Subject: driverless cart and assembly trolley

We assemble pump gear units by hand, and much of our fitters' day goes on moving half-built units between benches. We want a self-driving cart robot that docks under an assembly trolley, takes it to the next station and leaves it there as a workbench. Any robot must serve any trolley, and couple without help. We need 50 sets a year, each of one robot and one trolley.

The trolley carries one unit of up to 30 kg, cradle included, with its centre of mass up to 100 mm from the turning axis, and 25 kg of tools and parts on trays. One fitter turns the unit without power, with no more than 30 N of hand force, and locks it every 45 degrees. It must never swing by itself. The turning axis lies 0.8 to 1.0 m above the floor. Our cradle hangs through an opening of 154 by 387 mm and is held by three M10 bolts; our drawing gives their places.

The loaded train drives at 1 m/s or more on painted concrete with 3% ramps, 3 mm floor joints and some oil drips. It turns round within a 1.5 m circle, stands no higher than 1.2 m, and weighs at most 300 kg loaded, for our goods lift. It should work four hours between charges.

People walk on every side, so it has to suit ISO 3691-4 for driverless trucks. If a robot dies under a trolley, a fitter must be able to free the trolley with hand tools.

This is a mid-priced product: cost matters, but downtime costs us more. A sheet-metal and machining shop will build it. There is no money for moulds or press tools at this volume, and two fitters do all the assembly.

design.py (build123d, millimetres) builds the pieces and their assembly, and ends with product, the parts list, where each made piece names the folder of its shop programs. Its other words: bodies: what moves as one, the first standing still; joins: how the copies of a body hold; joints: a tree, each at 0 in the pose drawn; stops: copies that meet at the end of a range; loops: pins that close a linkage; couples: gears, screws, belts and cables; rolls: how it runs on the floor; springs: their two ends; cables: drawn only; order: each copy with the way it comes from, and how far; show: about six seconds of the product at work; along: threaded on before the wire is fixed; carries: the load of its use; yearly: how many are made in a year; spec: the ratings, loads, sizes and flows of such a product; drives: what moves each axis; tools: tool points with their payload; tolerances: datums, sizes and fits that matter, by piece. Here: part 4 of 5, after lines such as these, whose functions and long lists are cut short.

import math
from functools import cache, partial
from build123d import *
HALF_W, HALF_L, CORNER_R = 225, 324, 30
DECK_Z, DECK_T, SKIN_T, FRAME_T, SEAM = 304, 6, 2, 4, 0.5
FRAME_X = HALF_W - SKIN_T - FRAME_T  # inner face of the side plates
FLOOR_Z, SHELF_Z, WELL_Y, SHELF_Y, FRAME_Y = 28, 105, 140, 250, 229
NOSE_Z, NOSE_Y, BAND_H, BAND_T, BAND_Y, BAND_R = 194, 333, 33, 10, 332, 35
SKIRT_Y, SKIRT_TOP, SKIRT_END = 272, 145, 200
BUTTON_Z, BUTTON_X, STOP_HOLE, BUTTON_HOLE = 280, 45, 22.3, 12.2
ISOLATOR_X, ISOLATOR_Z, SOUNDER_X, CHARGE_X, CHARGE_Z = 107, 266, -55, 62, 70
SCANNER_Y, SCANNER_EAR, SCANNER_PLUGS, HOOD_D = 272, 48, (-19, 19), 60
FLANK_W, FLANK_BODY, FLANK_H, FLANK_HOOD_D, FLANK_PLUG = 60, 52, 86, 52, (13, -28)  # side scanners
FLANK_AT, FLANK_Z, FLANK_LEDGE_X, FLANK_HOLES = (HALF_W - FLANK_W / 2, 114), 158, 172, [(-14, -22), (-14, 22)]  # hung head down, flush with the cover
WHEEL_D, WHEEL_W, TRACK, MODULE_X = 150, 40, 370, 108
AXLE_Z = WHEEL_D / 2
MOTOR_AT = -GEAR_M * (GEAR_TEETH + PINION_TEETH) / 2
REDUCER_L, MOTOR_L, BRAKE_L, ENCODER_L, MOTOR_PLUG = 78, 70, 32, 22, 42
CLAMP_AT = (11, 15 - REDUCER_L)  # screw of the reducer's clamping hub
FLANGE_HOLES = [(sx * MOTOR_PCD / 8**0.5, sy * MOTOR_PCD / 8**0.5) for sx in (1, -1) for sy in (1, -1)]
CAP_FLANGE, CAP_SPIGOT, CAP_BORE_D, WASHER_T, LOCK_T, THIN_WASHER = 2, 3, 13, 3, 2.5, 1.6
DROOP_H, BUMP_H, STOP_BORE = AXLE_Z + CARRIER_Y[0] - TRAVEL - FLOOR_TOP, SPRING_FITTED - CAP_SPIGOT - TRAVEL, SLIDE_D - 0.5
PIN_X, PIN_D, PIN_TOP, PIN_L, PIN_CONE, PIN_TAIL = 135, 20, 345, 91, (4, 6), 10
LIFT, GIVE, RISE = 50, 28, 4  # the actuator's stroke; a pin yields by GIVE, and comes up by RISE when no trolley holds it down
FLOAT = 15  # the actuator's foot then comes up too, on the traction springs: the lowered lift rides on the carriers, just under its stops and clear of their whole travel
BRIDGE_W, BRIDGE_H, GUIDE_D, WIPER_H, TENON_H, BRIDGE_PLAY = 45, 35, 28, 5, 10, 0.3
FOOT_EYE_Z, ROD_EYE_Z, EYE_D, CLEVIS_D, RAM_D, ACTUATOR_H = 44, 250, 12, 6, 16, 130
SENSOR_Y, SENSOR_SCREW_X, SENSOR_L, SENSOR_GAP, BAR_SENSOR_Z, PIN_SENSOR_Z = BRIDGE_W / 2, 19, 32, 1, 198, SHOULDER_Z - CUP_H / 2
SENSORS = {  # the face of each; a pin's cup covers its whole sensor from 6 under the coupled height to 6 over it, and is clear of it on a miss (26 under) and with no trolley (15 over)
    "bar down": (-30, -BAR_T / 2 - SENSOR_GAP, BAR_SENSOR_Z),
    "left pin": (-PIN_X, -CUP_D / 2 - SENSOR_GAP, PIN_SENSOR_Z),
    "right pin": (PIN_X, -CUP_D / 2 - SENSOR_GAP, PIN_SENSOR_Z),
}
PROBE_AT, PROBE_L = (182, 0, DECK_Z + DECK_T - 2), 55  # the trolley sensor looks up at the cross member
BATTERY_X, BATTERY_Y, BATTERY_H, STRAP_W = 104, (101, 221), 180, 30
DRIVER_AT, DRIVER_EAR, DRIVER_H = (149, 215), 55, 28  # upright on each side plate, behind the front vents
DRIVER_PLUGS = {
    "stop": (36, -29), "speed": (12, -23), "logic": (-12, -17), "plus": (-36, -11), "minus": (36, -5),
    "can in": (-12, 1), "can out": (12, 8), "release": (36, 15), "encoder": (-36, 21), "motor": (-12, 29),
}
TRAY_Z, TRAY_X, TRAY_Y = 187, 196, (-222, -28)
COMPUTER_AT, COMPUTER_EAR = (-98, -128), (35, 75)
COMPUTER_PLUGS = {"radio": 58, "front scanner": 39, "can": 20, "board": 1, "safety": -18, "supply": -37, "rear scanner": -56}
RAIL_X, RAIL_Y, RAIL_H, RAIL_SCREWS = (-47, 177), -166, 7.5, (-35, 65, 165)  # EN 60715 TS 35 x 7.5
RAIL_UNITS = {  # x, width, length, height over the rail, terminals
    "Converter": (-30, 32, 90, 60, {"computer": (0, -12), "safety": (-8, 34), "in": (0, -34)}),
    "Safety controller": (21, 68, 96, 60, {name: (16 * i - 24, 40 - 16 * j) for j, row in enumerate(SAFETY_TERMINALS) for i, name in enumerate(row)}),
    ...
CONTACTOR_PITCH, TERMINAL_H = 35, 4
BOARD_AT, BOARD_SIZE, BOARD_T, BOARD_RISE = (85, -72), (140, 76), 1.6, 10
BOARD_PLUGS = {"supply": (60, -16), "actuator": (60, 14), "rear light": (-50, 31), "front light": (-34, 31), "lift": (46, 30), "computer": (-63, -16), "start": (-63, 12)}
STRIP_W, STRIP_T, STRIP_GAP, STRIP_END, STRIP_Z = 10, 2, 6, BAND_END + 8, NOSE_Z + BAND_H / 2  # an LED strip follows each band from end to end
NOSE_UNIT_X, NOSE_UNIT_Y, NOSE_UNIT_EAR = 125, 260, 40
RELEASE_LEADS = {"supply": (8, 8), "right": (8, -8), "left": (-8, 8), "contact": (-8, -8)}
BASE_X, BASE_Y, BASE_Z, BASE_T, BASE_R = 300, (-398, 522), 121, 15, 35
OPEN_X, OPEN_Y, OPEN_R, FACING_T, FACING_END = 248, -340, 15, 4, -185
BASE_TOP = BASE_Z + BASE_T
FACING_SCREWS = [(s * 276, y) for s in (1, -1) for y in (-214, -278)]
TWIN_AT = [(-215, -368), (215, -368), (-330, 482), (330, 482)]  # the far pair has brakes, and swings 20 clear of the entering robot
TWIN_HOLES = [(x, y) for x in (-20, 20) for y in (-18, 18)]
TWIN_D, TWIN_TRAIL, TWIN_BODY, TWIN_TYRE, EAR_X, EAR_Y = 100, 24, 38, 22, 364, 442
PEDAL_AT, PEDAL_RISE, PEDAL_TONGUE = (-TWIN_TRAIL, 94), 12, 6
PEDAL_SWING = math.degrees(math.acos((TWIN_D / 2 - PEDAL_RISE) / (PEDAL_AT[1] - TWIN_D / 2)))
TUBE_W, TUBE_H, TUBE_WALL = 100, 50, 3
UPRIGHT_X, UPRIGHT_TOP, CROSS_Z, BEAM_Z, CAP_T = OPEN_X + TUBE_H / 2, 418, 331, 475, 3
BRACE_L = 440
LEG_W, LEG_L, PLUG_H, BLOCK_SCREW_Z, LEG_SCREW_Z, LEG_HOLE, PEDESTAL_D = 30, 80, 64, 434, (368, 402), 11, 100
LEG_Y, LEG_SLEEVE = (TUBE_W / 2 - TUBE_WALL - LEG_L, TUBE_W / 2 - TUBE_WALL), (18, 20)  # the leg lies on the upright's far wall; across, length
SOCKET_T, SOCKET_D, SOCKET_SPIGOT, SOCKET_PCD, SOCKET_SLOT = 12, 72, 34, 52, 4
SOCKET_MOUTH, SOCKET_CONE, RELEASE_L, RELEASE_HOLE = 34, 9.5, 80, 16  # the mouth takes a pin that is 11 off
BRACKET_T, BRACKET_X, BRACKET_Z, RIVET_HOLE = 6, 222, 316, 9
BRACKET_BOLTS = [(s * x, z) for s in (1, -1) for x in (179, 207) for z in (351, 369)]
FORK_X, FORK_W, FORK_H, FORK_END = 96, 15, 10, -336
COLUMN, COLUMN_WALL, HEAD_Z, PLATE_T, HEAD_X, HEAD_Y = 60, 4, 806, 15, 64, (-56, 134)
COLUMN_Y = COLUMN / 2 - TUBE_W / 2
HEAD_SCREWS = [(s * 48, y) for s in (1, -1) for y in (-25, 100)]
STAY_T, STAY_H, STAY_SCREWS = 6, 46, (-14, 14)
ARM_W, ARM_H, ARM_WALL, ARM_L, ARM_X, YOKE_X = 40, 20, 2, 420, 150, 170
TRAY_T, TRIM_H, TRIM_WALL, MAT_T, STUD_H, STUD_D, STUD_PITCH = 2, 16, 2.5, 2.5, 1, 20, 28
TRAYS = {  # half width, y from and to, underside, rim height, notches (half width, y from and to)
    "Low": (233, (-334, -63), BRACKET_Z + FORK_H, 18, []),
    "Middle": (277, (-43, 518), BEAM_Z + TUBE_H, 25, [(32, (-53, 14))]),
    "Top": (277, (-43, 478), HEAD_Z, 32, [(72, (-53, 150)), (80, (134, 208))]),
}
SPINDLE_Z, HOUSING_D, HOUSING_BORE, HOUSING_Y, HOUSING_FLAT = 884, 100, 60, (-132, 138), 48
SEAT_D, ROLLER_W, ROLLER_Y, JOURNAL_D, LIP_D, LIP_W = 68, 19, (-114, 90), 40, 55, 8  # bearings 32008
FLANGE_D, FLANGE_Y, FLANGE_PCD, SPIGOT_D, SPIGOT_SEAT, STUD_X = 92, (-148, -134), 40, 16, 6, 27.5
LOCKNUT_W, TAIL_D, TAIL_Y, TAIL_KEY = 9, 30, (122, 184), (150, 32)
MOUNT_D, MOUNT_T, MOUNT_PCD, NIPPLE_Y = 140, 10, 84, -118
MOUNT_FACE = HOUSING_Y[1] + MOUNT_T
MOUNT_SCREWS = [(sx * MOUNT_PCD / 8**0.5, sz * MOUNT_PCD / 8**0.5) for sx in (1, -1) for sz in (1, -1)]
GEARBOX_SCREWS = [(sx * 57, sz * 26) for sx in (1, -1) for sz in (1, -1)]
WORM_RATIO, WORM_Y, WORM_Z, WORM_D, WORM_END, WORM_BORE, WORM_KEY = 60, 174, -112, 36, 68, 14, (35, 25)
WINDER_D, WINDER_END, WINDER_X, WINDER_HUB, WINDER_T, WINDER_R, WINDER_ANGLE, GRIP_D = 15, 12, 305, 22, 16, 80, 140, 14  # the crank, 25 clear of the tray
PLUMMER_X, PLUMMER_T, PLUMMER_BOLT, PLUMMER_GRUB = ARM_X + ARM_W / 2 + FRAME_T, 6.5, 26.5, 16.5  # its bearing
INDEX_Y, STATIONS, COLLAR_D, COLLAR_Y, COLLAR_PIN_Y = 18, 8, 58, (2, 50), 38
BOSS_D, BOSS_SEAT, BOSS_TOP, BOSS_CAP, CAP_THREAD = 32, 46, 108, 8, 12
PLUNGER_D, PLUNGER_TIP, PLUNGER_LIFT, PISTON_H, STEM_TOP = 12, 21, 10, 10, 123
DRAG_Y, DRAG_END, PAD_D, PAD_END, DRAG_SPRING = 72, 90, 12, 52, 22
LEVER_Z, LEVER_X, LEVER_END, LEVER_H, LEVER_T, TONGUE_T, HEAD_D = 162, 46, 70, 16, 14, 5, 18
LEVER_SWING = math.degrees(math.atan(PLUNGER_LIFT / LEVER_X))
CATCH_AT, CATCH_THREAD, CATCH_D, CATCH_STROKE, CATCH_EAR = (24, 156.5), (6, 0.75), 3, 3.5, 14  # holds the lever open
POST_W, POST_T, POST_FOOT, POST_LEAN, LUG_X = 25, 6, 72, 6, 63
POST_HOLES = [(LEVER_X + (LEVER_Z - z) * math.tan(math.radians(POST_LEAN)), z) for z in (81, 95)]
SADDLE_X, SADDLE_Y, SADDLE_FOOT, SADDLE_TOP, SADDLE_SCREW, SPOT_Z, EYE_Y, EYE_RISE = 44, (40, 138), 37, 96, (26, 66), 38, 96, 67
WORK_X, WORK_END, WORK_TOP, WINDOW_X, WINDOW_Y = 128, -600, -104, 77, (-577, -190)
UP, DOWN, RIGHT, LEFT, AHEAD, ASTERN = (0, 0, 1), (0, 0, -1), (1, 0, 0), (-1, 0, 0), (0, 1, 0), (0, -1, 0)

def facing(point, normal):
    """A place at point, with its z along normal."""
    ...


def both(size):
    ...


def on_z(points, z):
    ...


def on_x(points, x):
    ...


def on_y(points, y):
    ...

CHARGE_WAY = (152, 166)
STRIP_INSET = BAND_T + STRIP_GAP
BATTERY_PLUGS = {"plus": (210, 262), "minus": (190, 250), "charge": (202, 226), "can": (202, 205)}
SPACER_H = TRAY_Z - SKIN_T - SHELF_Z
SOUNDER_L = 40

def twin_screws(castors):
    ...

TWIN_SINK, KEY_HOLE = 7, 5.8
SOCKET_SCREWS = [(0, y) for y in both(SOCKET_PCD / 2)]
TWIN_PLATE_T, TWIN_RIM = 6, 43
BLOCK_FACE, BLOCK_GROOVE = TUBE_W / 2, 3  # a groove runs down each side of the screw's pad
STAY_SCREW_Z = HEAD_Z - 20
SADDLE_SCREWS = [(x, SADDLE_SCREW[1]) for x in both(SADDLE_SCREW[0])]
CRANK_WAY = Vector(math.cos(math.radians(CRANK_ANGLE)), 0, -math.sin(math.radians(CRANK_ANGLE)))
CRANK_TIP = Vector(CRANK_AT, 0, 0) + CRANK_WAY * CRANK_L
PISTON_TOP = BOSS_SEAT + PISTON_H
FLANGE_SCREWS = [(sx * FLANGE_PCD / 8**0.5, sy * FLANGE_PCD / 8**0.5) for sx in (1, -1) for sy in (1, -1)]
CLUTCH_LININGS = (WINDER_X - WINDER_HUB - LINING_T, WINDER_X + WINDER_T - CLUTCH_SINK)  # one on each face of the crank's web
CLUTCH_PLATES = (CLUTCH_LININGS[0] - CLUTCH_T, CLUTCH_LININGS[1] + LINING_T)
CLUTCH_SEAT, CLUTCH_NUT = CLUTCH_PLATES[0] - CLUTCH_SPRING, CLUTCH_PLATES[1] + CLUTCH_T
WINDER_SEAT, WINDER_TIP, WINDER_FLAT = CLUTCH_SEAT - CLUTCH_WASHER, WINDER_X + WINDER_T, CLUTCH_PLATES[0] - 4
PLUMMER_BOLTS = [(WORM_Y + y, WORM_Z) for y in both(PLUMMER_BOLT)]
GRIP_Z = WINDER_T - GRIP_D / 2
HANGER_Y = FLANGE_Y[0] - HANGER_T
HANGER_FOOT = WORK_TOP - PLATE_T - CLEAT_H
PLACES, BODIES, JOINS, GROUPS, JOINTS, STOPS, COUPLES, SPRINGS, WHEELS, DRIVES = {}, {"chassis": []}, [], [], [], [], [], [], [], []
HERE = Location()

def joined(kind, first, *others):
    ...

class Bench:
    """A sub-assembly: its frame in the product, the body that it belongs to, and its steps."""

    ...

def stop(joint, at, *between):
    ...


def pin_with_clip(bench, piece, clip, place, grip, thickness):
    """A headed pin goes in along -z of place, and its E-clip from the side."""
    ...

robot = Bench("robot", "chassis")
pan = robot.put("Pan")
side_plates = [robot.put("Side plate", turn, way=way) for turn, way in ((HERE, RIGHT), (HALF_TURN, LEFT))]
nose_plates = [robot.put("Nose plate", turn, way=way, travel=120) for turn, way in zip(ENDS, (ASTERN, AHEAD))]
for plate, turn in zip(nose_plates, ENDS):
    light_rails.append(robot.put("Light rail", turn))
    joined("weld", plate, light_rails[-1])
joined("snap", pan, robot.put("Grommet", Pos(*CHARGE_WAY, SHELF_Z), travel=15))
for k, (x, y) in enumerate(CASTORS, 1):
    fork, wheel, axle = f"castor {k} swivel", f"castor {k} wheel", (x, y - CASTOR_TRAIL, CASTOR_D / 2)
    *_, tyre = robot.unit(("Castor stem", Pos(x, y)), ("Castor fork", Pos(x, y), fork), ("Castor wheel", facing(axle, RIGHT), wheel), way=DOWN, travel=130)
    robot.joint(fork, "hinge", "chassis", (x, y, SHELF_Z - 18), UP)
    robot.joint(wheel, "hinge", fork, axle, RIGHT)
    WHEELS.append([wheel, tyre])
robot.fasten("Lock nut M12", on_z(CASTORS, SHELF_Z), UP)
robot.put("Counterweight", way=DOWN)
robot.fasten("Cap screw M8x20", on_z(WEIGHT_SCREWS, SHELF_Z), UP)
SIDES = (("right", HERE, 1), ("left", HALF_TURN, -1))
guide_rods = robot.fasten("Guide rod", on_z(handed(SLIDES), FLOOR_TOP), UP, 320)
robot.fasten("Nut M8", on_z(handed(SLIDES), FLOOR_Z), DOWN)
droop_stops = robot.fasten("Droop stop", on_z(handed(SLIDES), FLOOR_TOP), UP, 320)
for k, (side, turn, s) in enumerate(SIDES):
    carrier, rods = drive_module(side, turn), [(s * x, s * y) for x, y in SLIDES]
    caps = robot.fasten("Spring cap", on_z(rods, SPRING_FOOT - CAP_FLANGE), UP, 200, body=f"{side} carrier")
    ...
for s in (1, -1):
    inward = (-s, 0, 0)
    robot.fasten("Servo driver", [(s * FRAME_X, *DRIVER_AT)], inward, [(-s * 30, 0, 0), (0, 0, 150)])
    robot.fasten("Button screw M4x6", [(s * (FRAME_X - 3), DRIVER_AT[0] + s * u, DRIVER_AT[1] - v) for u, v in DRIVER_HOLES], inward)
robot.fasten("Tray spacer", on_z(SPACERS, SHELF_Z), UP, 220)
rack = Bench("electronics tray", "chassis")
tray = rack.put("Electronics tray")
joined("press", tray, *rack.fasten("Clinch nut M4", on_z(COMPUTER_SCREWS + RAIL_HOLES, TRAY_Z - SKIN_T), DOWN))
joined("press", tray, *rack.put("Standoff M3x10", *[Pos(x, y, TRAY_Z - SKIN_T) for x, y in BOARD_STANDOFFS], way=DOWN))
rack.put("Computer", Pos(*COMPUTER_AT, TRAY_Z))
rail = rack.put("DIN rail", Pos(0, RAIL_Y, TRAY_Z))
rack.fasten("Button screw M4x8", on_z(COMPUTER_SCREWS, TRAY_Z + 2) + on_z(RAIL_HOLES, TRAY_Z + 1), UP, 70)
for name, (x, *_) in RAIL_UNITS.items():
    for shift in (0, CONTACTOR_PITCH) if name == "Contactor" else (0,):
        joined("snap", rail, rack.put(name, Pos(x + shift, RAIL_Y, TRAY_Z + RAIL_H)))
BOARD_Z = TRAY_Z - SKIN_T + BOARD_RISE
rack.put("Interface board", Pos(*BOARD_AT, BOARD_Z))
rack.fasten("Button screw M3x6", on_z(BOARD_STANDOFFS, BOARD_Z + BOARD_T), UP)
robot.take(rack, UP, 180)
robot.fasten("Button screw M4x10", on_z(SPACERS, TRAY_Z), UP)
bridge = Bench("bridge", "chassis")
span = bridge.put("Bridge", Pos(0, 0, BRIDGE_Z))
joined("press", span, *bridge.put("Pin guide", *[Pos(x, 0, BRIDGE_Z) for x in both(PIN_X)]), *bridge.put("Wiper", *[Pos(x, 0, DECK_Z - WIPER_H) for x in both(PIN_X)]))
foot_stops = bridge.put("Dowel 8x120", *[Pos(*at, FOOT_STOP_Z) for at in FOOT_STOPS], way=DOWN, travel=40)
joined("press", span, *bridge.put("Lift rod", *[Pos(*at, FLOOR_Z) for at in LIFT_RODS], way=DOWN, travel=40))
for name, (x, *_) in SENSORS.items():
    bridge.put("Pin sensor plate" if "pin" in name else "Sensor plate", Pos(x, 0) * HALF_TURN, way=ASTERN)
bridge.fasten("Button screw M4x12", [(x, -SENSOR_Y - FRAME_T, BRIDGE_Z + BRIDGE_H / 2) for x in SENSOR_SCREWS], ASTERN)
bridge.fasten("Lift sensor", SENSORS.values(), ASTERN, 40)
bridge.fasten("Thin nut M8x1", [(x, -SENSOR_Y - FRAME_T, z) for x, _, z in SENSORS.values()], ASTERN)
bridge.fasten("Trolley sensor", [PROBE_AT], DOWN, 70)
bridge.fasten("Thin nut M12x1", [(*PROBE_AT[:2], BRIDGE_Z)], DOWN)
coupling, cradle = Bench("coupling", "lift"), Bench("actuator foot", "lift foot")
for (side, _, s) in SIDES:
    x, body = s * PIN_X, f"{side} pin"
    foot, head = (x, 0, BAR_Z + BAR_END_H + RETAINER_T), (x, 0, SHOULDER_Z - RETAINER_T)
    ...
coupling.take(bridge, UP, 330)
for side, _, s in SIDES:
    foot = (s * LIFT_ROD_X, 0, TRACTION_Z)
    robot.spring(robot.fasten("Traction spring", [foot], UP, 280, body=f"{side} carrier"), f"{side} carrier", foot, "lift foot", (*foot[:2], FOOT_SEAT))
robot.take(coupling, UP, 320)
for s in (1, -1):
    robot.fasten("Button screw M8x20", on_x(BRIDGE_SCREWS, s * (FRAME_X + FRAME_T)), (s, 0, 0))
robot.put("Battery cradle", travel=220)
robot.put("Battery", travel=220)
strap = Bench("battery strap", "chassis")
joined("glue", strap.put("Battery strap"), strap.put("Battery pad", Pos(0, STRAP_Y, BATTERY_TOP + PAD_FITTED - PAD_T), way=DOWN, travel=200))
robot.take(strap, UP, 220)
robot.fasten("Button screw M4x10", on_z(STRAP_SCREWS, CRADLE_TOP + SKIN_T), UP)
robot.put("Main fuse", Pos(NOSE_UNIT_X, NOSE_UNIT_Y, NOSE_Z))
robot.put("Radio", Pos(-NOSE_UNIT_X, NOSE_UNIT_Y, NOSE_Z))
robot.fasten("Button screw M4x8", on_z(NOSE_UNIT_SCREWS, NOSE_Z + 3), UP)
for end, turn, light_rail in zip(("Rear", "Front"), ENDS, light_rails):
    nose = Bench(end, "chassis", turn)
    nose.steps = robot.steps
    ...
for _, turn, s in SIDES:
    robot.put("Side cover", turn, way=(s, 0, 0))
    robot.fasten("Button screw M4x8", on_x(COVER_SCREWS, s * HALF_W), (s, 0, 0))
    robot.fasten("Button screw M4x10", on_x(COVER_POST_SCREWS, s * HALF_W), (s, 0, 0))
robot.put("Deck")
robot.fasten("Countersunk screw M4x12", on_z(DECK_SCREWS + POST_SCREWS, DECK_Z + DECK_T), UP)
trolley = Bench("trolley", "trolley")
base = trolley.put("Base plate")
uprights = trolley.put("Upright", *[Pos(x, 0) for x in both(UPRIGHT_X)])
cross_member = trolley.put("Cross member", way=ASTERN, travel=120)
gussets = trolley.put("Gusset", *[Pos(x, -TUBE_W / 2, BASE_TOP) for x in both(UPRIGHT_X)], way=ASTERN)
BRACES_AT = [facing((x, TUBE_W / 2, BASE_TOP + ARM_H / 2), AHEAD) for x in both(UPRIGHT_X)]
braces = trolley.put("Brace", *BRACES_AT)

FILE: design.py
for upright, gusset, brace, place in zip(uprights, gussets, braces, BRACES_AT):
    joined("weld", upright, cross_member, gusset, brace)
    joined("press", brace, trolley.put("Tube plug", place * Pos(0, 0, BRACE_L), way=AHEAD, travel=20))
for k, (x, y) in enumerate(TWIN_AT, 1):
    body, wheel, brake, axle, pivot = *(f"trolley castor {k} {name}" for name in ("swivel", "wheel", "brake")), (x, y - TWIN_TRAIL, TWIN_D / 2), (x, y + PEDAL_AT[0], PEDAL_AT[1])
    kind, pedals = ("Braked castor", [("Braked castor pedal", Pos(*pivot), brake)]) if y > 0 else ("Twin castor", [])
    _, shell, centres, left, right, *pedal = trolley.unit((f"{kind} plate", Pos(x, y)), (f"{kind} body", Pos(x, y), body), (f"{kind} wheels", facing(axle, RIGHT), wheel), *[(f"{kind} tyre", facing(axle, way), wheel) for way in (LEFT, RIGHT)], *pedals, way=DOWN)
    trolley.joint(body, "hinge", "trolley", (x, y, BASE_Z - 18), UP)
    trolley.joint(wheel, "hinge", body, axle, RIGHT)
    joined("press", centres, left, right)  # the tyres are moulded on by their maker
    WHEELS.append([wheel, left, right])
    if pedal:
        trolley.joint(brake, "hinge", body, pivot, RIGHT, range=[0, PEDAL_SWING], holds_by=[*pedal, shell])
        stop(brake, 0, *pedal, shell)
        stop(brake, PEDAL_SWING, *pedal, left)
trolley.fasten("Cap screw M6x14", on_z(twin_screws(TWIN_AT), BASE_TOP - TWIN_SINK), UP)
trolley.put("Facing plate")
trolley.fasten("Countersunk screw M6x16", on_z(FACING_SCREWS, BASE_TOP + FACING_T), UP)
joined("crimp", cross_member, *trolley.fasten("Rivet nut", [(x, y, CROSS_Z) for x in both(PIN_X) for _, y in SOCKET_SCREWS], DOWN))
joined("crimp", cross_member, *trolley.fasten("Rivet nut", on_y(BRACKET_BOLTS, -TUBE_W / 2), ASTERN))
for piece, x in zip(("Round socket", "Slotted socket"), both(PIN_X)):
    trolley.put(piece, Pos(x, 0, CROSS_Z), way=DOWN)
    trolley.fasten("Countersunk screw M6x25", [(x, y, CROSS_Z - SOCKET_T) for _, y in SOCKET_SCREWS], DOWN)
# Each pin presses up against a bolt. Screwed down by GIVE, the two bolts push the pins out of the sockets, and free a robot that has no power.
joined("crimp", cross_member, *trolley.fasten("Rivet nut M12", [(x, 0, CROSS_Z + TUBE_H) for x in both(PIN_X)], UP))
for side, _, s in SIDES:
    release = Bench(f"{side} release bolt", "trolley", Pos(s * PIN_X, 0))
    release.put("Hexagon bolt M12x80", Pos(0, 0, PIN_TOP + RELEASE_L))
    release.put("Nut M12", Pos(0, 0, CROSS_Z + TUBE_H), way=DOWN)
    trolley.take(release, UP, 50)
trolley.put("Pedestal", Pos(0, 0, CROSS_Z + TUBE_H))
TRAY_AT = {level: Pos(0, 0, sizes[2]) for level, sizes in TRAYS.items()}

low = Bench("low tray", "trolley")
bracket = low.put("Tray bracket")
forks = low.put("Tray fork", *[Pos(x, -TUBE_W / 2 - BRACKET_T, BRACKET_Z) for x in both(FORK_X)], way=ASTERN)
joined("weld", bracket, *forks)
trays = {"Low": low.put("Low tray", TRAY_AT["Low"])}
joined("weld", trays["Low"], *forks)
trolley.take(low, ASTERN, 400)
trolley.fasten("Painted bolt M6x20", on_y(BRACKET_BOLTS, -TUBE_W / 2 - BRACKET_T), ASTERN)

# The upper frame, MIG-welded; its trays are stitch-welded from below.
AXIS = Pos(0, 0, SPINDLE_Z)
upper = Bench("upper frame", "trolley")
beam = upper.put("Beam", Pos(0, 0, BEAM_Z + TUBE_H / 2))
caps = [upper.fasten("Beam cap", [(s * (BASE_X - CAP_T), 0, BEAM_Z + TUBE_H / 2)], (s, 0, 0)) for s in (1, -1)]
legs = upper.put("Leg", *[Pos(x, 0) for x in both(UPRIGHT_X)], way=DOWN)
column = upper.put("Column", Pos(0, COLUMN_Y))
arms = {"Middle": upper.put("Tray arm", *[facing((x, TUBE_W / 2, BEAM_Z + TUBE_H - ARM_W / 2), AHEAD) * Rot(0, 0, 90) for x in both(ARM_X)], way=AHEAD)}
joined("weld", beam, *caps, *legs, column, *arms["Middle"])
trays["Middle"] = upper.put("Middle tray", TRAY_AT["Middle"], travel=320)
YOKE_Y = COLUMN_Y + COLUMN / 2
yoke = upper.put("Tray yoke", Pos(0, YOKE_Y + ARM_W / 2, HEAD_Z - ARM_H / 2))
arms["Top"] = upper.put("Tray arm", *[facing((x, YOKE_Y + ARM_W, HEAD_Z - ARM_H / 2), AHEAD) for x in both(ARM_X)], way=AHEAD)
head = upper.put("Head plate", Pos(0, 0, HEAD_Z))
joined("weld", column, yoke, head)
joined("weld", yoke, head, *arms["Top"])
joined("weld", arms["Top"][1], upper.put("Crank bracket", AXIS, way=RIGHT))
trays["Top"] = upper.put("Top tray", TRAY_AT["Top"])
for level in arms:
    joined("weld", trays[level], *arms[level])
for arm, place in zip(arms["Middle"] + arms["Top"], PLACES["Tray arm"]):
    joined("press", arm, upper.put("Tube plug", place * Pos(0, 0, ARM_L), way=AHEAD, travel=20))
for s in (1, -1):
    joined("press", yoke, upper.fasten("Tube plug", [(s * YOKE_X, YOKE_Y + ARM_W / 2, HEAD_Z - ARM_H / 2)], (s, 0, 0), 20))
upper.put("Corner block", *[Pos(x, 0) for x in both(UPRIGHT_X)], way=DOWN, travel=130)
upper.fasten("Black countersunk screw M6x25", [(x, -BLOCK_FACE, BLOCK_SCREW_Z) for x in both(UPRIGHT_X)], ASTERN)
joined("crimp", column, *upper.fasten("Rivet nut", [(x, -TUBE_W / 2, STAY_SCREW_Z) for x in STAY_SCREWS], ASTERN))
upper.put("Head stay", Pos(0, -TUBE_W / 2, HEAD_Z), way=ASTERN)
upper.fasten("Button screw M6x20", [(x, -TUBE_W / 2 - STAY_T, STAY_SCREW_Z) for x in STAY_SCREWS], ASTERN)
trolley.take(upper, UP, 80)
LEG_SCREWS = [(x, z) for x in both(UPRIGHT_X) for z in LEG_SCREW_Z]
# The bolts draw each leg against the upright's bare wall with 2 x 17 kN, through steel alone; a side takes 37 N m at most.
trolley.fasten("Bolt sleeve", on_y(LEG_SCREWS, TUBE_W / 2), AHEAD)
trolley.fasten("Lock washer", on_y(LEG_SCREWS, TUBE_W / 2 + LEG_SLEEVE[1]), AHEAD)
trolley.fasten("Hexagon bolt M8x40", on_y(LEG_SCREWS, TUBE_W / 2 + LEG_SLEEVE[1] + LOCK_T), AHEAD, 50)
mats = {}
for level, tray in trays.items():
    mats[level] = trolley.put(f"{level} mat", TRAY_AT[level] * Pos(0, 0, TRAY_T), travel=40)
    joined("rests", tray, mats[level])
    joined("clamp", tray, trolley.put(f"{level} trim", TRAY_AT[level], travel=25))

# The fixture: housing, bosses, lug and foot are welded, and the bearing seats and both guides cut afterwards. The bearings are packed with grease.
ALONG = facing((0, 0, 0), AHEAD)
fixture = Bench("fixture", "trolley", AXIS)
housing, INDEX, DRAG = fixture.put("Housing"), Pos(0, INDEX_Y), facing((0, DRAG_Y, 0), LEFT)
foot = fixture.put("Foot plate", Pos(0, 0, -HOUSING_FLAT - PLATE_T), way=DOWN)
joined("weld", housing, foot, fixture.put("Top boss", INDEX), fixture.put("Drag boss", DRAG, way=LEFT), fixture.put("Lever lug", INDEX, way=RIGHT))
fixture.put("Near cheek", INDEX * Pos(0, -PLATE_T / 2), way=ASTERN, travel=20)
fixture.put("Far cheek", INDEX * Pos(0, PLATE_T / 2 + POST_T), way=AHEAD, travel=20)
fixture.fasten("Cap screw M5x25", on_y(POST_HOLES, INDEX_Y + PLATE_T / 2 + POST_T), AHEAD)


def roller_bearing(bench, y, normal):
    place = facing((0, y, 0), normal)
    return bench.unit(("Spindle bearing cone", place, "spindle"), ("Spindle bearing cup", place, "trolley"), way=AHEAD, travel=320)


shaft = Bench("spindle", "spindle", AXIS)
spindle = shaft.put("Spindle", ALONG)
cone, cup = roller_bearing(shaft, ROLLER_Y[0], AHEAD)
collar = shaft.put("Index collar", ALONG, way=AHEAD, travel=200)
joined("press", spindle, cone, shaft.put("Dowel 8x55", facing((-27.5, COLLAR_PIN_Y, 0), RIGHT), way=RIGHT))
fixture.take(shaft, ASTERN, 340)
_, far_cup = roller_bearing(fixture, ROLLER_Y[1] + ROLLER_W, ASTERN)
fixture.put("Locknut", ALONG * Pos(0, 0, ROLLER_Y[1] + ROLLER_W), way=AHEAD, body="spindle")  # sets the bearings, by an axial socket; it draws up against the far cone
joined("press", housing, cup, far_cup, fixture.fasten("Spindle seal", [(0, HOUSING_Y[0] + LIP_W + 1, 0)], ASTERN, 80))
fixture.fasten("Grease nipple", [(0, NIPPLE_Y, HOUSING_D / 2 - 0.5)], UP)
fixture.put("Drag pad", DRAG, way=LEFT)
drag_spring = fixture.put("Drag spring", DRAG * Pos(0, 0, PAD_END), way=LEFT)
fixture.spring(drag_spring, "trolley", (-PAD_END - DRAG_SPRING, DRAG_Y, 0), "trolley", (-PAD_END, DRAG_Y, 0))
fixture.put("Set screw M16x16", DRAG * Pos(0, 0, DRAG_END), way=LEFT)
plunger = fixture.put("Plunger", INDEX, travel=120, body="plunger")
spring = fixture.put("Plunger spring", INDEX * Pos(0, 0, PISTON_TOP), travel=120)
boss_cap = fixture.put("Boss cap", INDEX * Pos(0, 0, BOSS_TOP))
plunger_head = fixture.put("Plunger head", INDEX, body="plunger")
handle_bench = Bench("lever", "lock lever", AXIS * INDEX * Pos(0, 0, LEVER_Z))
lever = handle_bench.put("Lever")
joined("weld", lever, handle_bench.put("Lever rod", way=RIGHT))
handle_bench.fasten("Knob", [CRANK_TIP - CRANK_WAY], CRANK_WAY)
fixture.take(handle_bench, UP, 120)
joined("press", plunger_head, fixture.put("Dowel 5x16", facing((0, INDEX_Y - 8, LEVER_Z), AHEAD), way=ASTERN, body="plunger"))
pin_with_clip(fixture, "Lever pin", "E-clip 5", facing((LEVER_X, INDEX_Y - PLATE_T / 2 - POST_T, LEVER_Z), ASTERN), PLATE_T + 2 * POST_T, 0.7)
fixture.put("Saddle", travel=160)
fixture.fasten("Cap screw M8x60", on_z(SADDLE_SCREWS, SADDLE_TOP - 9), UP, 80)
CATCH = (CATCH_AT[0], INDEX_Y + PLATE_T / 2 + POST_T, CATCH_AT[1])
catch_body, catch_pin = fixture.unit(("Catch body", facing(CATCH, AHEAD)), ("Catch pin", facing(CATCH, AHEAD), "catch"), way=AHEAD, travel=20)
eye = Bench("lifting eye", "trolley", AXIS * Pos(0, EYE_Y, SADDLE_TOP))
eye.put("Eye bolt")
eye.put("Nut M10", way=DOWN)
fixture.take(eye, UP, 30)
fixture.put("Gearbox flange", way=AHEAD)
fixture.fasten("Black countersunk screw M6x20", on_y(MOUNT_SCREWS, MOUNT_FACE), AHEAD)
fixture.put("Key 8x7x32", ALONG * Pos(0, 0, TAIL_KEY[0]), way=RIGHT, body="spindle")
WINDER = facing((0, WORM_Y, WORM_Z), RIGHT) * Rot(0, 0, WINDER_ANGLE)
worm_case, worm_wheel, worm = fixture.unit(("Worm case", HERE), ("Worm wheel", ALONG, "spindle"), ("Worm", WINDER, "crank"), way=AHEAD)
fixture.fasten("Cap screw M6x20", on_y(GEARBOX_SCREWS, HOUSING_Y[1]), ASTERN)
fixture.body = "spindle"
fixture.put("Flange", ALONG, way=ASTERN)
fixture.fasten("Cap screw M6x16", on_y(FLANGE_SCREWS, FLANGE_Y[0] + 7), ASTERN)
fixture.fasten("Stud M12x40", [(x, FLANGE_Y[1] - 40.5, 0) for x in both(STUD_X)], ASTERN, 50)
table = Bench("work plate", "spindle", AXIS)
hanger, work_plate = table.put("Hanger"), table.put("Work plate", way=ASTERN)
cleats = table.put("Cleat", Pos(0, HANGER_Y, WORK_TOP), Pos(0, HANGER_Y, HANGER_FOOT), way=RIGHT, travel=200)
joined("weld", hanger, work_plate, *cleats)
joined("weld", work_plate, *cleats)
trolley.take(fixture, UP, 200)  # by its eye, without the work plate, which would tip it
for s in (1, -1):
    trolley.fasten("Cap screw M8x30", [(x, y, HEAD_Z) for x, y in HEAD_SCREWS if x * s > 0], DOWN, [(0, 0, -60), (s * BASE_X, 0, 0)])
fixture.steps = trolley.steps
fixture.take(table, ASTERN, 40)
fixture.fasten("Nut M12", [(x, HANGER_Y, 0) for x in both(STUD_X)], ASTERN)

# The worm holds the work at any angle. 42 N m on the spindle, through 60 : 1 at an efficiency of 0.42, ask 21 N at the crank's grip.
# A touch on the crank takes the load off the plunger, and 13 N on the knob then lift it. The catch springs under the lever and holds it open; pulled, it lets the plunger down to find the next station.
# The crank drives through two linings under 567 N. At a friction of 0.25 to 0.35 they slip at 2.8 to 4 N m, so no hand puts more than 100 N m on the spindle: half the gearbox's rating, 4 kN on the plunger, 80 MPa on the key.
shaft = Bench("crank shaft", "crank", AXIS * WINDER)
shaft.put("Crank shaft")
shaft.put("Key 5x5x25", Pos(0, 0, WORM_KEY[0]), way=RIGHT)
trolley.take(shaft, RIGHT, 300)
plummer = Bench("crank bearing", "trolley", AXIS)
plummer.steps = trolley.steps
plummer.unit(("Crank bearing", facing((PLUMMER_X, WORM_Y, WORM_Z), RIGHT)), ("Crank bearing insert", WINDER * Pos(0, 0, PLUMMER_X), "crank"), way=RIGHT, travel=160)
plummer.fasten("Cap screw M6x20", on_x(PLUMMER_BOLTS, PLUMMER_X + PLUMMER_T), RIGHT)
for piece, x in (("Washer M6", PLUMMER_X - FRAME_T), ("Lock nut M6", PLUMMER_X - FRAME_T - THIN_WASHER)):
    plummer.fasten(piece, on_x(PLUMMER_BOLTS, x), LEFT, [(-15, 0, 0), (0, 0, -60), (BASE_X, 0, 0)])
winder = Bench("crank", "crank", AXIS * WINDER)
winder.steps = trolley.steps
winder.fasten("Set screw M4x4", [(WINDER_D / 2 + 4, 0, PLUMMER_X + PLUMMER_GRUB)], RIGHT)
winder.put("Washer M12", Pos(0, 0, WINDER_SEAT), travel=110)
winder.spring(winder.put("Clutch spring", Pos(0, 0, CLUTCH_SEAT), travel=110), "crank", (0, 0, CLUTCH_SEAT), "crank", (0, 0, CLUTCH_PLATES[0]))
winder.put("Clutch plate", Pos(0, 0, CLUTCH_PLATES[0]))
lining = winder.put("Clutch lining", Pos(0, 0, CLUTCH_LININGS[0]))
crank, crank_grip = winder.unit(("Crank", Pos(0, 0, WINDER_X), "clutch"), ("Crank grip", Pos(WINDER_R, 0, WINDER_X + GRIP_Z), "crank grip"))
winder.put("Clutch lining", Pos(0, 0, CLUTCH_LININGS[1]))
winder.put("Clutch plate", Pos(0, 0, CLUTCH_PLATES[1]))
winder.put("Lock nut M12", Pos(0, 0, CLUTCH_NUT))

fixture.joint("lock lever", "hinge", "trolley", (LEVER_X, INDEX_Y, LEVER_Z), AHEAD, range=[0, LEVER_SWING])
fixture.joint("catch", "slide", "trolley", CATCH, ASTERN, range=[0, CATCH_STROKE], after={"lock lever": LEVER_SWING}, holds_by=[catch_pin, catch_body])
fixture.joint("plunger", "slide", "trolley", (0, INDEX_Y, BOSS_SEAT - 8), UP, range=[0, PLUNGER_LIFT])
fixture.joint("spindle", "hinge", "trolley", (0, 0, 0), AHEAD, after={"lock lever": LEVER_SWING}, holds_by=[plunger, collar])
winder.joint("crank", "hinge", "trolley", (0, 0, WORM_END), UP, after={"lock lever": LEVER_SWING}, holds_by=[worm, worm_case])
winder.joint("clutch", "hinge", "crank", (0, 0, WINDER_X), UP, holds_by=[lining, crank])
winder.joint("crank grip", "hinge", "clutch", (WINDER_R, 0, WINDER_X + GRIP_Z), AHEAD, range=[0, 90], holds_by=[crank_grip, crank])
COUPLES.append({"follows": "spindle", "drive": "crank", "ratio": 1 / WORM_RATIO, "between": [worm_wheel, worm], "unit": True})
stop("crank grip", 0, crank_grip, crank)
stop("crank grip", 90, crank_grip, crank)
fixture.spring(spring, "trolley", (0, INDEX_Y, BOSS_TOP - CAP_THREAD), "plunger", (0, INDEX_Y, PISTON_TOP))
stop("catch", 0, catch_pin, catch_body)
stop("catch", CATCH_STROKE, catch_pin, catch_body)
stop("plunger", 0, plunger, housing)
stop("plunger", PLUNGER_LIFT, plunger, boss_cap)
stop("lock lever", 0, plunger, housing)
stop("lock lever", LEVER_SWING, plunger, boss_cap)
LOOPS = [{"between": ["lock lever", "plunger"], "type": "slot", "at": fixture.point((0, INDEX_Y, LEVER_Z)), "axis": AHEAD, "along": RIGHT}]

HAND_TOOLS = {  # the parts of a tool, and x, y and turn of each on that tray
    "Low": [(("Mallet head", "Mallet handle"), [(76, -166, -12)]), (("Hammer head", "Hammer shaft", "Hammer grip"), [(-80, -152, -4)])],
    "Middle": [(("Socket set",), [(-240, -18, 0)]), (("Large socket",), [(-238, 476, 0), (-236, 402, 0), (-182, 462, 0)]), (("Small socket",), [(-182, -14, 0)]), (("Spanner",), [(58, 42, 0), (110, 36, 2)]), (("Screwdriver handle", "Screwdriver blade"), [(246, -4, -2), (238, 246, 14), (250, 488, 92)])],
    "Top": [(("Drift",), [(-177, 205, 0)]), (("Deep socket",), [(-238, 442, 0)]), (("Small socket",), [(-154, 442, 0), (-196, 442, 0)]), (("Ratchet",), [(-264, 22, -88), (-246, 92, 0)]), (("Spanner",), [(-124, 392, -172), (246, 6, 9)]), (("Bottle", "Bottle nozzle"), [(114, 282, 0), (196, 278, 50)]), (("Oil can",), [(238, 358, 0)]), (("Pliers",), [(172, 2, 8)]), (("Black handle",), [(104, -22, 0)]), (("Red handle",), [(84, 222, -90)])],
}
for level, tools in HAND_TOOLS.items():
    for parts, spots in tools:
        for x, y, turn in spots:
            place = TRAY_AT[level] * Pos(x, y, TRAY_T + MAT_T + STUD_H) * Rot(0, 0, turn)
            joined("rests", mats[level], trolley.unit(*[(part, place) for part in parts], travel=[(0, 0, 35), (0, -300, 0)] if level == "Top" and y < 50 and x > 0 else 20)[0])

robot.take(trolley, ASTERN, 900)
LOWERED, COUPLED = {"lift": -LIFT, "lift foot": FLOAT, "right pin": RISE, "left pin": RISE}, {"lift": 0, "lift foot": 0, "right pin": 0, "left pin": 0}
robot.steps[-1]["aside"] = {name: [0, 0, FLOAT - LIFT + RISE * ("pin" in body)] for body in ("lift", "right pin", "left pin") for name in BODIES[body]}
robot.joint("dock", "slide", "chassis", (0, 0, CROSS_Z), ASTERN, moves="trolley", range=[0, 900], comes_out=True, after={"lift": -LIFT, "lift foot": FLOAT})


# ---------------------------------------------------------------- Harness
# The cables are loomed, and tied every 100 mm to the frame's windows and the tray's rims; looms and ties are left off
def cable(d, finish, *corners, start="chassis"):
    """Runs straight from corner to corner, with bends of over three diameters; its first end is fast to the body start."""
    line = [Vector(*p) for p in corners]
    ways = [(b - a).normalized() for a, b in zip(line, line[1:])]
    through = [(line[0], ways[0])]
    for p, a, b in zip(line[1:], ways, ways[1:]):
        reach = 3.3 * d * math.tan(math.radians(a.get_angle(b)) / 2)
        through += [(p - a * reach, a), (p + b * reach, b)]
    through.append((line[-1], ways[-1]))
    if start != "chassis":
        del through[1:3]  # arches free up to its first tie, some 100 mm on
    kept = [through[0]] + [q for p, q in zip(through, through[1:]) if (q[0] - p[0]).length > 1 or q is through[-1]]
    return {"d": d, "finish": finish, "through": [[start if k == 0 else "chassis", [round(v, 2) for v in p], [round(v, 4) for v in w]] for k, (p, w) in enumerate(kept)]}


def terminal(unit, name, shift=0):
    x, _, _, h, terminals = RAIL_UNITS[unit]
    return (x + shift + terminals[name][0], RAIL_Y + terminals[name][1], TRAY_Z + RAIL_H + h + TERMINAL_H)

def board_plug(name):
    return (BOARD_AT[0] + BOARD_PLUGS[name][0], BOARD_AT[1] + BOARD_PLUGS[name][1], BOARD_Z + BOARD_T)


def into_strip(end, z):
    """Down from z, and into the end of that band's strip."""
    x = end * (HALF_W - 1 - STRIP_INSET - STRIP_T / 2)
    return [*falling((x, end * (FRAME_Y - 6), STRIP_Z), z), (x, end * STRIP_END, STRIP_Z)]


def rising(p, z):
    return [p, (p[0], p[1], z)]


def falling(p, z):
    return rising(p, z)[::-1]


def hop(a, b, z, *over):
    """Up from a, level over these places, and down into b."""
    return rising(a, z) + on_z(over, z) + falling(b, z)


def forward(a, high, x, y, z, end=FRAME_Y):
    """Up from the tray, across to the lane x at y, and under the bridge at z."""
    return [*rising(a, high), (x, y, high), (x, -BRIDGE_W, z), (x, end, z)]


def from_computer(name, x, high, *over):
    """Out of its socket, up, and level over these places."""
    y, z = COMPUTER_AT[1] + COMPUTER_PLUGS[name], TRAY_Z + 20
    return [(COMPUTER_AT[0] - 54, y, z), (x, y, z), *on_z([(x, y), *over], high)]


def into_battery(name, x):
    return [(x, *BATTERY_PLUGS[name]), (BATTERY_X + 14, *BATTERY_PLUGS[name])]


def into_driver(s, name, x):
    u, v = DRIVER_PLUGS[name]
    y, z = DRIVER_AT[0] + s * u, DRIVER_AT[1] - v
    return [(s * x, y, z), (s * (FRAME_X - DRIVER_H - TERMINAL_H), y, z)]


def to_driver(a, high, x, y, s, name):
    (_, end, z), plug = into_driver(s, name, x)
    return [*forward(a, high, s * x, y, z, end), plug]


def into_scanner(end, k, x):
    y, z = end * (SCANNER_Y + SCANNER_PLUGS[k]), NOSE_Z + 40
    return [(-x * end, y, z), (-50 * end, y, z)]


def from_side_scanner(s, x):
    y, z = s * (FLANK_AT[1] + FLANK_PLUG[0]), FLANK_Z + FLANK_PLUG[1]
    return [(s * (FLANK_AT[0] - FLANK_W / 2 - 10), y, z), (s * x, y, z)]


def from_sensor(name, high):
    x, face, z = SENSORS[name]
    return [(x, face - SENSOR_L, z), *rising((x, face - SENSOR_L - 12, z), high)]


def from_panel(x, inside, z, y):
    """From the back of a fitting that reaches so far in, along to y."""
    return [(x, math.copysign(HALF_L - inside, y), z), (x, y, z)]


def from_release(name, y):
    x, z = RELEASE_LEADS[name]
    return from_panel(x - ISOLATOR_X, 43, ISOLATOR_Z + z, y)


def from_motor(s, back, high):
    return rising((s * (MODULE_X - REDUCER_L - back), s * MOTOR_AT, AXLE_Z + MOTOR_PLUG), high)


def harness():
    red, black, orange, grey, green, violet, yellow = (f"{colour} rubber" for colour in ("red", "black", "orange", "grey", "green", "purple", "yellow"))
    fused, safety, converter, resistor = (partial(terminal, unit) for unit in ("Distribution block", "Safety controller", "Converter", "Precharge resistor"))
    k1, k2 = (partial(terminal, "Contactor", shift=shift) for shift in (CONTACTOR_PITCH, 0))
    fuse_out, fuse_in, radio = [(x, NOSE_UNIT_Y, NOSE_Z + 24 + TERMINAL_H) for x in (NOSE_UNIT_X - 18, NOSE_UNIT_X + 18, -NOSE_UNIT_X - 18)]
    low_stud, high_stud = [(ISOLATOR_X, HALF_L - 43, ISOLATOR_Z + z) for z in both(11)]
    power, encoder, lead_z, probe = 22, MOTOR_L + BRAKE_L + ENCODER_L / 2, FOOT_EYE_Z + 92, (*PROBE_AT[:2], PROBE_AT[2] - PROBE_L)
    cables = [
        # Battery and drive rails
        cable(5, red, *rising(fuse_in, BATTERY_PLUGS["plus"][1]), *into_battery("plus", fuse_in[0])),
        cable(5, red, *rising(fuse_out, low_stud[2]), low_stud),
        cable(5, red, *forward(fused("plus"), 272, 200, -102, 262, 40), (174, 120, 262), (174, 196, 262), (ISOLATOR_X, 240, high_stud[2]), high_stud),
        cable(5, black, *rising(fused("minus"), 262), (150, -108, 262), (161, -BRIDGE_W, 258), (161, 70, 258), *into_battery("minus", 140)),
        cable(5, red, *hop(fused("drives"), k1("a2"), 276)),
        cable(5, red, *hop(k1("b"), k2("b"), 276)),
        cable(3, red, *hop(fused("precharge"), resistor("in"), 256)),
        cable(3, red, *hop(resistor("out"), k2("a3"), 274)),
        cable(4, red, *to_driver(k2("a2"), 272, 166, -98, 1, "plus")),
        cable(4, red, *to_driver(k2("a1"), 294, 170, -82, -1, "plus")),
        cable(4, black, *to_driver(fused("right minus"), 258, 172, -118, 1, "minus")),
        cable(4, black, *to_driver(fused("left minus"), 278, 170, -88, -1, "minus")),
        cable(7, orange, *from_motor(1, power, 156), (100, -60, 166), (162, -44, 177), (162, 50, 178), *into_driver(1, "motor", 162), start="right carrier"),
        cable(7, orange, *from_motor(-1, power, 196), (-95, 64, 172), *into_driver(-1, "motor", 174), start="left carrier"),
        # Logic, auxiliary and lift rails
        cable(4, grey, *to_driver(fused("right logic"), 266, 172, -120, 1, "logic")),
        cable(4, grey, *to_driver(fused("left logic"), 266, 165, -134, -1, "logic")),
        cable(5, grey, *hop(fused("converter"), converter("in"), 282)),
        cable(5, grey, *from_computer("supply", -170, 284), *falling(converter("computer"), 284)),
        cable(4, grey, *hop(converter("safety"), safety("supply"), 272)),
        cable(5, grey, *hop(fused("board"), board_plug("supply"), 280)),
        cable(4, grey, *hop(fused("lift"), safety("lift in"), 274)),
        cable(4, grey, *rising(safety("lift out"), 274), (100, -66, 274), *falling(board_plug("lift"), 222)),
        cable(4, black, (41, -17, lead_z), (41, -36, lead_z), (74, -36, lead_z + 14), *hop((100, -19, lead_z + 36), board_plug("actuator"), 226, (104, -62)), start="lift foot"),
        cable(3, grey, *rising(board_plug("rear light"), 250), (-70, -80, 250), (-150, -210, 262), *into_strip(-1, 262)),
        cable(3, grey, *rising(board_plug("front light"), 290), (207, -76, 290), (207, -BRIDGE_W, 260), *into_strip(1, 260)),
        # Brake release
        cable(3, grey, *forward(fused("release"), 294, -180, -88, 264), *from_release("supply", 252)[::-1]),
        cable(3, grey, *from_release("right", 234), (150, 234, 248), *into_driver(1, "release", 174)),
        cable(3, grey, *from_release("left", 264), (-170, 200, 204), *into_driver(-1, "release", 176)),
        cable(3, yellow, *forward(safety("release"), 270, -182, -120, 258), *from_release("contact", 248)[::-1]),
        # Safety circuits
        cable(3, yellow, *hop(safety("first coil"), k1("coil"), 270)),
        cable(3, yellow, *hop(safety("second coil"), k2("coil"), 270)),
        cable(4, yellow, *to_driver(safety("left stop"), 283, 168, -72, -1, "stop")),
        cable(4, yellow, *to_driver(safety("right stop"), 272, 168, -62, 1, "stop")),
        cable(4, yellow, *to_driver(safety("left speed"), 272, 165, -80, -1, "speed")),
        cable(4, yellow, *to_driver(safety("right speed"), 284, 168, -84, 1, "speed")),
        cable(6, yellow, *forward(safety("front scanner"), 280, -176, -118, 258, 200), *into_scanner(1, 0, 100)),
        cable(6, yellow, *rising(safety("rear scanner"), 286), (60, -256, 286), *into_scanner(-1, 1, 80)),
        cable(5, yellow, *from_side_scanner(1, 136), (136, 127, 204), (161, 40, 206), (161, -36, 206), (156, -68, 228), (60, -110, 289), *falling(safety("right scanner"), 289)),
        cable(5, yellow, *from_side_scanner(-1, 136), (-136, -184, 130), *hop((-206, -184, 130), safety("left scanner"), 278, (-40, -166))),
        cable(4, yellow, *forward(safety("front button"), 278, -175, -94, 264), *from_panel(0, 42, BUTTON_Z, 242)[::-1]),
        cable(4, yellow, *from_panel(0, 42, BUTTON_Z, -244), *falling(safety("rear button"), BUTTON_Z)),
        cable(3, grey, *from_panel(BUTTON_X, 24, BUTTON_Z, -250), *falling(safety("reset"), BUTTON_Z)),
        *[cable(3, yellow, *from_sensor(name, high), *falling(safety(name), high)) for name, high in (("left pin", 270), ("right pin", 270), ("bar down", 298))],
        cable(3, yellow, *rising(probe, 240), (probe[0], -40, 240), (probe[0], -66, 296), (80, -80, 296), (24, -100, 269), *falling(safety("trolley"), 269)),
        cable(4, grey, *forward(safety("sounder"), 290, -188, -100, 264), (-170, 242, 288), (-90, 250, 288), *from_panel(SOUNDER_X, SOUNDER_L, BUTTON_Z, 258)[::-1]),
        # Data and signals
        cable(5, green, *from_motor(1, encoder, 164), (20, -76, 172), (170, -58, 177), (170, 40, 178), *into_driver(1, "encoder", 170), start="right carrier"),
        cable(5, green, *from_motor(-1, encoder, 216), (-88, 70, 178), *into_driver(-1, "encoder", 162), start="left carrier"),
        cable(4, violet, *from_computer("can", -166, 240), (-170, -44, 214), *into_driver(-1, "can in", 174)),
        cable(4, violet, *into_driver(-1, "can out", 154)[::-1], (-120, 94, 224), (120, 96, 226), *into_driver(1, "can in", 156)),
        cable(4, violet, *into_driver(1, "can out", 180)[::-1], *into_battery("can", 136)),
        cable(4, grey, *from_computer("board", -166, 241), *falling(board_plug("computer"), 241)),
        cable(4, green, *from_computer("safety", -170, 272), *falling(safety("computer"), 272)),
        cable(5, green, *from_computer("rear scanner", -170, 252, (-120, -222), (64, -222)), *into_scanner(-1, 0, 82)),
        cable(5, green, *from_computer("front scanner", -178, 252, (-148, 210)), *into_scanner(1, 1, 58)),
        cable(5, green, *from_computer("radio", -180, 250, (-176, 220)), *falling(radio, 250)),
        cable(3, grey, *from_panel(-BUTTON_X, 24, BUTTON_Z, -250), (-56, -200, 262), (-46, -120, 262), *falling(board_plug("start"), 224)),
    ]
    for x, finish, shift in zip(both(CHARGE_X / 2), (black, red), both(2.5)):
        way, (y, z) = (CHARGE_WAY[0], CHARGE_WAY[1] + shift), BATTERY_PLUGS["charge"]
        cables.append(cable(4, finish, (x, SKIRT_Y - 8, CHARGE_Z), (x, 235, CHARGE_Z), (x, way[1], 86), (*way, 86), (*way, z - shift), (way[0], y, z - shift), (BATTERY_X + 14, y, z - shift)))
    return cables


# ---------------------------------------------------------------- Parts list
BLACK, YELLOW = "#1b1b1d paint", "#e6c010 paint"
CASTOR = "swivel castor 75 x 25 with M12 stem, ball races, 75 kg"
TWIN = "twin-wheel swivel castor 100 with top plate, ball races, 110 kg"
BRAKED = "twin-wheel swivel castor 100 with top plate, ball races and total-lock brake pedal, 110 kg"
WHEEL = "polyurethane drive wheel 150 x 40, bore 20 with keyway"
REDUCER = "planetary gearbox size 60, 10:1, 15 N m, square flange with four M5"
MOTOR = "brushless servo motor 24 V 200 W, 0.64 N m, 3000 rpm, with 0.4 N m brake and 2500-line encoder"
ACTUATOR = "self-locking linear actuator 24 V 60 W, 1000 N, 50 mm stroke, with limit switches"
SCANNER = "safety laser scanner 24 V 4 W"
SIDE_SCANNER = "compact safety laser scanner 24 V 4 W, 60 x 60 x 86"
STOP_BUTTON = "emergency stop button 22 mm, head 30, twist release"
ISOLATOR = "battery isolator switch 48 V 100 A"
RELEASE = "rotary brake release switch 22 mm, 24 V 3 A, 1 NO and 1 NC"
CHARGER = "two-pole charging contact plate 30 A"
ROLLER = "tapered roller bearing 32008, 40 x 68 x 19"
GEARBOX = "self-locking worm gearbox 60:1, 200 N m, hollow output 30, hollow input 14, face with four M6"
PLUMMER = "self-aligning two-bolt flange bearing KFL002, bore 15"
CRANK = "crank handle 80, hub 36 bored 12.1 and counterbored 29, with a fold-away grip that has a detent at both ends"
INDEX_PIN = "miniature spring index plunger M6 x 0.75, pin 3 x 3.5"


def male(d, pitch, z0, z1, at=(0, 0)):
    return {"male": True, "d": d, "pitch": pitch, "from": [*at, z0], "to": [*at, z1]}


def female(d, pitch, z0, z1, at=(0, 0)):
    return male(d, pitch, z0, z1, at) | {"male": False}


def made(folder, material, finish, *threads):
    return {"folder": folder, "material": material, "finish": finish} | ({"threads": list(threads)} if threads else {})


def bought(name, material, finish, grams, *threads):
    return {"bought": name, "material": material, "finish": finish, "grams": grams} | ({"threads": list(threads)} if threads else {})


def tool(name, material, finish, grams):
    return bought(name, material, finish, grams) | {"prop": True}


PIECES = {
    "Pan": made("pan", "mild steel S235", BLACK),
    "Side plate": made("side_plate", "mild steel S235", BLACK),
    "Counterweight": made("counterweight", "mild steel S235", BLACK),
    "Nose plate": made("nose_plate", "mild steel S235", BLACK),
    "Deck": made("deck", "aluminium 6061-T6", BLACK),
    "Side cover": made("side_cover", "aluminium 5052-H32", BLACK),
    "Rear skirt": made("rear_skirt", "aluminium 5052-H32", BLACK),
    "Front skirt": made("front_skirt", "aluminium 5052-H32", BLACK),
    "Sill": made("sill", "aluminium 5052-H32", BLACK),
    "Light band": made("light_band", "acrylic", "#14f5b4 plastic"),
    "Light rail": made("light_rail", "mild steel S235", BLACK),
    "Light strip": bought("self-adhesive addressable RGB COB LED strip 12 V 8 W, 10 x 2, cut to 550, with its lead", "silicone", "white plastic", 15),
    "Corner post": made("corner_post", "PA12", "#1b1b1d plastic"),
    "Rear panel": made("rear_panel", "aluminium 5052-H32", "#26282c paint"),
    "Front panel": made("front_panel", "aluminium 5052-H32", "#26282c paint"),
    "Wheel housing": made("wheel_housing", "PA12", "#1b1b1d plastic"),
    "Bulkhead": made("bulkhead", "aluminium 5052-H32", "aluminium"),
    "Castor stem": bought(CASTOR, "steel", "zinc steel", 90, male(12, 1.75, SHELF_Z - FRAME_T, SHELF_Z - FRAME_T + 22)),
    "Castor fork": bought(CASTOR, "steel", "zinc steel", 180),
    "Castor wheel": bought(CASTOR, "TPU", "grey rubber", 130),
    "Wheel carrier": made("wheel_carrier", "aluminium 6061-T6", "aluminium"),
    "Spring perch": made("spring_perch", "aluminium 6061-T6", "aluminium"),
    "Gear cover": made("gear_cover", "aluminium 6061-T6", "aluminium"),
    "Wheel shaft": made("wheel_shaft", "steel C45", "steel"),
    "Wheel gear": made("wheel_gear", "alloy steel 42CrMo4", "steel"),
    "Pinion": made("pinion", "alloy steel 42CrMo4", "steel"),
    "Gear spacer": made("gear_spacer", "steel C45", "steel"),
    "Seal sleeve": made("seal_sleeve", "stainless steel 303", "stainless steel"),
    "End washer": made("end_washer", "mild steel S235", "zinc steel"),
    "Guide rod": made("guide_rod", "hardened shaft steel", "steel"),
    "Linear bearing": bought("sealed linear ball bearing with load plates, 12 x 22 x 32, 1000 N", "steel", "steel", 25),
    "Rod plate": made("rod_plate", "mild steel S235", "zinc steel"),
    "Spring cap": made("spring_cap", "aluminium 6061-T6", "aluminium"),
    "Wheel spring": made("wheel_spring", "spring steel", "blackened steel"),
    "Droop stop": bought(f"rubber spring tube 24 x {STOP_BORE}, 70 Shore A, cut to {DROOP_H}", "rubber", "black rubber", 5),
    "Bump stop": bought(f"polyurethane spring tube 19 x {STOP_BORE}, 80 Shore A, cut to {BUMP_H}", "rubber", "red rubber", 5),
    "Wheel hub": bought(WHEEL, "aluminium", "aluminium", 650),
    "Wheel tread": bought(WHEEL, "TPU", "#b5682a rubber", 260),
    "Wheel bearing inner ring": {"bought": "BEARING 6004"},
    "Wheel bearing outer ring": {"bought": "BEARING 6004"},
    "Wheel seal": bought("shaft seal DIN 3760 A 25 x 35 x 7 NBR", "rubber NBR", "black rubber", 5),
    "Key 6x6x16": bought("parallel key DIN 6885 A 6 x 6 x 16", "steel", "steel", 4),
    "Key 6x6x32": bought("parallel key DIN 6885 A 6 x 6 x 32", "steel", "steel", 9),
    "Reducer case": bought(REDUCER, "steel", "aluminium", 700, *[female(5, 0.8, 0, -12, at) for at in FLANGE_HOLES], *[female(4, 0.7, -REDUCER_L, 12 - REDUCER_L, at) for at in FLANGE_HOLES]),
    "Reducer output": bought(REDUCER, "steel", "steel", 290),
    "Reducer input": bought(REDUCER, "steel", "steel", 110, {"male": False, "d": 4, "pitch": 0.7, "from": [-0.6, *CLAMP_AT], "to": [-12, *CLAMP_AT]}),
    "Motor stator": bought(MOTOR, "steel", "black paint", 700),
    "Motor rotor": bought(MOTOR, "steel", "steel", 300),
    "Motor brake": bought(MOTOR, "steel", "dark grey paint", 380),
    "Motor encoder": bought(MOTOR, "PA6", "red plastic", 60),
    "Bridge": made("bridge", "aluminium 6061-T6", "aluminium"),
    "Pin guide": made("pin_guide", "phosphor bronze", "bronze"),
    "Wiper": bought("wiper seal 20 x 28 x 5 NBR", "rubber NBR", "black rubber", 3),
    "Coupling pin": made("coupling_pin", "alloy steel 42CrMo4", "steel"),
    "Pin spring": made("pin_spring", "spring steel", "steel"),
    "Spring retainer": made("spring_retainer", "mild steel S235", "zinc steel"),
    "Spring cup": made("spring_cup", "mild steel S235", "zinc steel"),
    "Lift rod": made("lift_rod", "hardened shaft steel", "steel"),
    "Lift bush": bought("PTFE-lined wrapped bush ISO 3547, 12 x 14 x 15", "steel", "bronze", 4),
    "Traction spring": made("traction_spring", "spring steel", "steel"),
    "Crossbar": made("crossbar", "aluminium 6061-T6", "aluminium"),
    "Actuator foot": made("actuator_foot", "aluminium 6061-T6", "aluminium"),
    "Clevis pin": made("clevis_pin", "stainless steel 303", "stainless steel"),
    "Actuator case": bought(ACTUATOR, "aluminium", "grey paint", 850),
    "Actuator rod": bought(ACTUATOR, "stainless steel", "stainless steel", 110),
    "Sensor plate": made("sensor_plate", "mild steel S235", "zinc steel"),
    "Pin sensor plate": made("pin_sensor_plate", "mild steel S235", "zinc steel"),
    "Lift sensor": bought("inductive proximity sensor M8 x 1, 24 V PNP, antivalent (NO and NC), flush, 2 mm on all metals", "brass", "nickel", 15, male(8, 1, 0, SENSOR_L)),
    "Trolley sensor": bought("photoelectric proximity sensor M12 x 1, 24 V PNP, antivalent (NO and NC), background suppressed beyond 35 mm", "brass", "nickel", 25, male(12, 1, 0, PROBE_L)),
    "Battery": bought("LiFePO4 battery pack 25.6 V 40 Ah with BMS protection, thermistors, CAN and a fused one-way charge port", "steel", "#2456a8 plastic", 11000),
    "Battery cradle": made("battery_cradle", "mild steel S235", BLACK),
    "Battery strap": made("battery_strap", "mild steel S235", BLACK),
    "Battery pad": made("battery_pad", "foam", "black foam"),
    "Electronics tray": made("electronics_tray", "aluminium 5052-H32", "aluminium"),
    "Tray spacer": bought("hexagon spacer M4 x 80, male and female", "steel", "zinc steel", 34, male(4, 0.7, 0, -6), female(4, 0.7, SPACER_H, SPACER_H - 12)),
    "Computer": bought("fanless industrial computer 24 V 15 W with CAN, Ethernet and inertial sensor", "aluminium", "#3a3d42 paint", 850),
    "DIN rail": bought("DIN rail EN 60715 TS 35 x 7.5 x 224, slotted", "steel", "zinc steel", 75),
    "Converter": bought("DIN rail DC/DC converter 18-36 V to 24 V 60 W", "PC", "light grey plastic", 230),
    "Safety controller": bought("DIN rail safety controller 24 V 6 W, PL e, with speed monitor for two encoders, field switching, Ethernet and a 4 A relay output", "PC", "yellow plastic", 450),
    "Contactor": bought("DIN rail DC contactor 50 A, coil 24 V 2 W, mirror contact", "PA6", "dark grey plastic", 260),
    "Precharge resistor": bought("precharge resistor 100 ohm 10 W in a rail case", "PA6", "grey plastic", 60),
    "Distribution block": bought("DIN rail distribution block 60 A with blade fuses, 30 A and six of 5 A", "PA6", "blue plastic", 140),
    "Servo driver": bought("servo driver 24 V, 15 A rated, 30 A peak, separate logic supply, CANopen, SS1 and STO, encoder output, brake output with release input", "aluminium", "#202226 paint", 290),
    "Interface board": made("interface_board", "FR4", "green plastic"),
    "Scanner body": bought(SCANNER, "aluminium", "#e8c400 paint", 620),
    "Scanner hood": bought(SCANNER, "PC", "#0c0c0e plastic", 60),
    "Side scanner body": bought(SIDE_SCANNER, "aluminium", "#e8c400 paint", 210, *[female(4, 0.7, 0, -8, at) for at in FLANK_HOLES]),
    "Side scanner hood": bought(SIDE_SCANNER, "PC", "#0c0c0e plastic", 40),
    "Main fuse": bought("MIDI fuse 40 A 32 V in its covered holder", "PA6", "black plastic", 60),
    "Radio": bought("Wi-Fi client bridge 24 V 3 W, powered over Ethernet", "ABS", "white plastic", 80),
    "Stop collar": bought(STOP_BUTTON, "PA6", "black plastic", 20, male(22, 1, -14, 0)),
    "Stop cap": bought(STOP_BUTTON, "PA6", "#d01818 plastic", 8),
    "Stop contacts": bought("contact block 2 NC 24 V 3 A with ring nut M22 x 1", "PA6", "yellow plastic", 30, female(22, 1, -16, -SKIN_T)),
    "Push button": bought("stainless push button switch 12 mm, 24 V 2 A", "stainless steel", "stainless steel", 12, male(12, 1, -16, 0)),
    "Isolator": bought(ISOLATOR, "PA6", "black plastic", 130, male(22, 1, -SKIN_T, 8)),
    "Isolator knob": bought(ISOLATOR, "PA6", "red plastic", 8),
    "Isolator nut": bought("ring nut M22 x 1", "PA6", "black plastic", 3, female(22, 1, 0, 5)),
    "Release switch": bought(RELEASE, "PA6", "black plastic", 45, male(22, 1, -SKIN_T, 8)),
    "Release switch knob": bought(RELEASE, "PA6", "yellow plastic", 8),
    "Release switch nut": bought("ring nut M22 x 1", "PA6", "black plastic", 3, female(22, 1, 0, 5)),
    "Sounder": bought("panel sounder 22 mm, 24 V 0.5 W, 90 dB, with two-core cable", "PA6", "black plastic", 25, male(22, 1, -14, 0)),
    "Sounder nut": bought("ring nut M22 x 1", "PA6", "black plastic", 3, female(22, 1, 0, 5)),
    "Charge block": bought(CHARGER, "PA6", "black plastic", 110, *[female(5, 0.8, 0, 11, (x, 0)) for x in both(CHARGE_X)]),
    "Charge contact": bought(CHARGER, "copper", "copper", 40),
    "Grommet": bought("rubber grommet 11 x 16 x 4", "rubber", "black rubber", 1),
    "Base plate": made("base_plate", "mild steel S235", YELLOW),
    "Facing plate": made("facing_plate", "stainless steel 304", "stainless steel"),
    "Upright": made("upright", "mild steel S235", YELLOW),
    "Gusset": made("gusset", "mild steel S235", YELLOW),
    "Brace": made("brace", "mild steel S235", YELLOW),
    "Cross member": made("cross_member", "mild steel S235", YELLOW),
    "Round socket": made("round_socket", "alloy steel 42CrMo4", "blackened steel"),
    "Slotted socket": made("slotted_socket", "alloy steel 42CrMo4", "blackened steel"),
    "Tray bracket": made("tray_bracket", "structural steel S355", YELLOW),
    "Tray fork": made("tray_fork", "structural steel S355", YELLOW),
    "Twin castor plate": bought(TWIN, "steel", "zinc steel", 220, *[female(6, 1, BASE_Z, BASE_Z - TWIN_PLATE_T, at) for at in TWIN_HOLES]),
    "Twin castor body": bought(TWIN, "PA6", "#dcdad6 plastic", 260),
    "Twin castor wheels": bought(TWIN, "PA6", "#c9c9c6 plastic", 240),
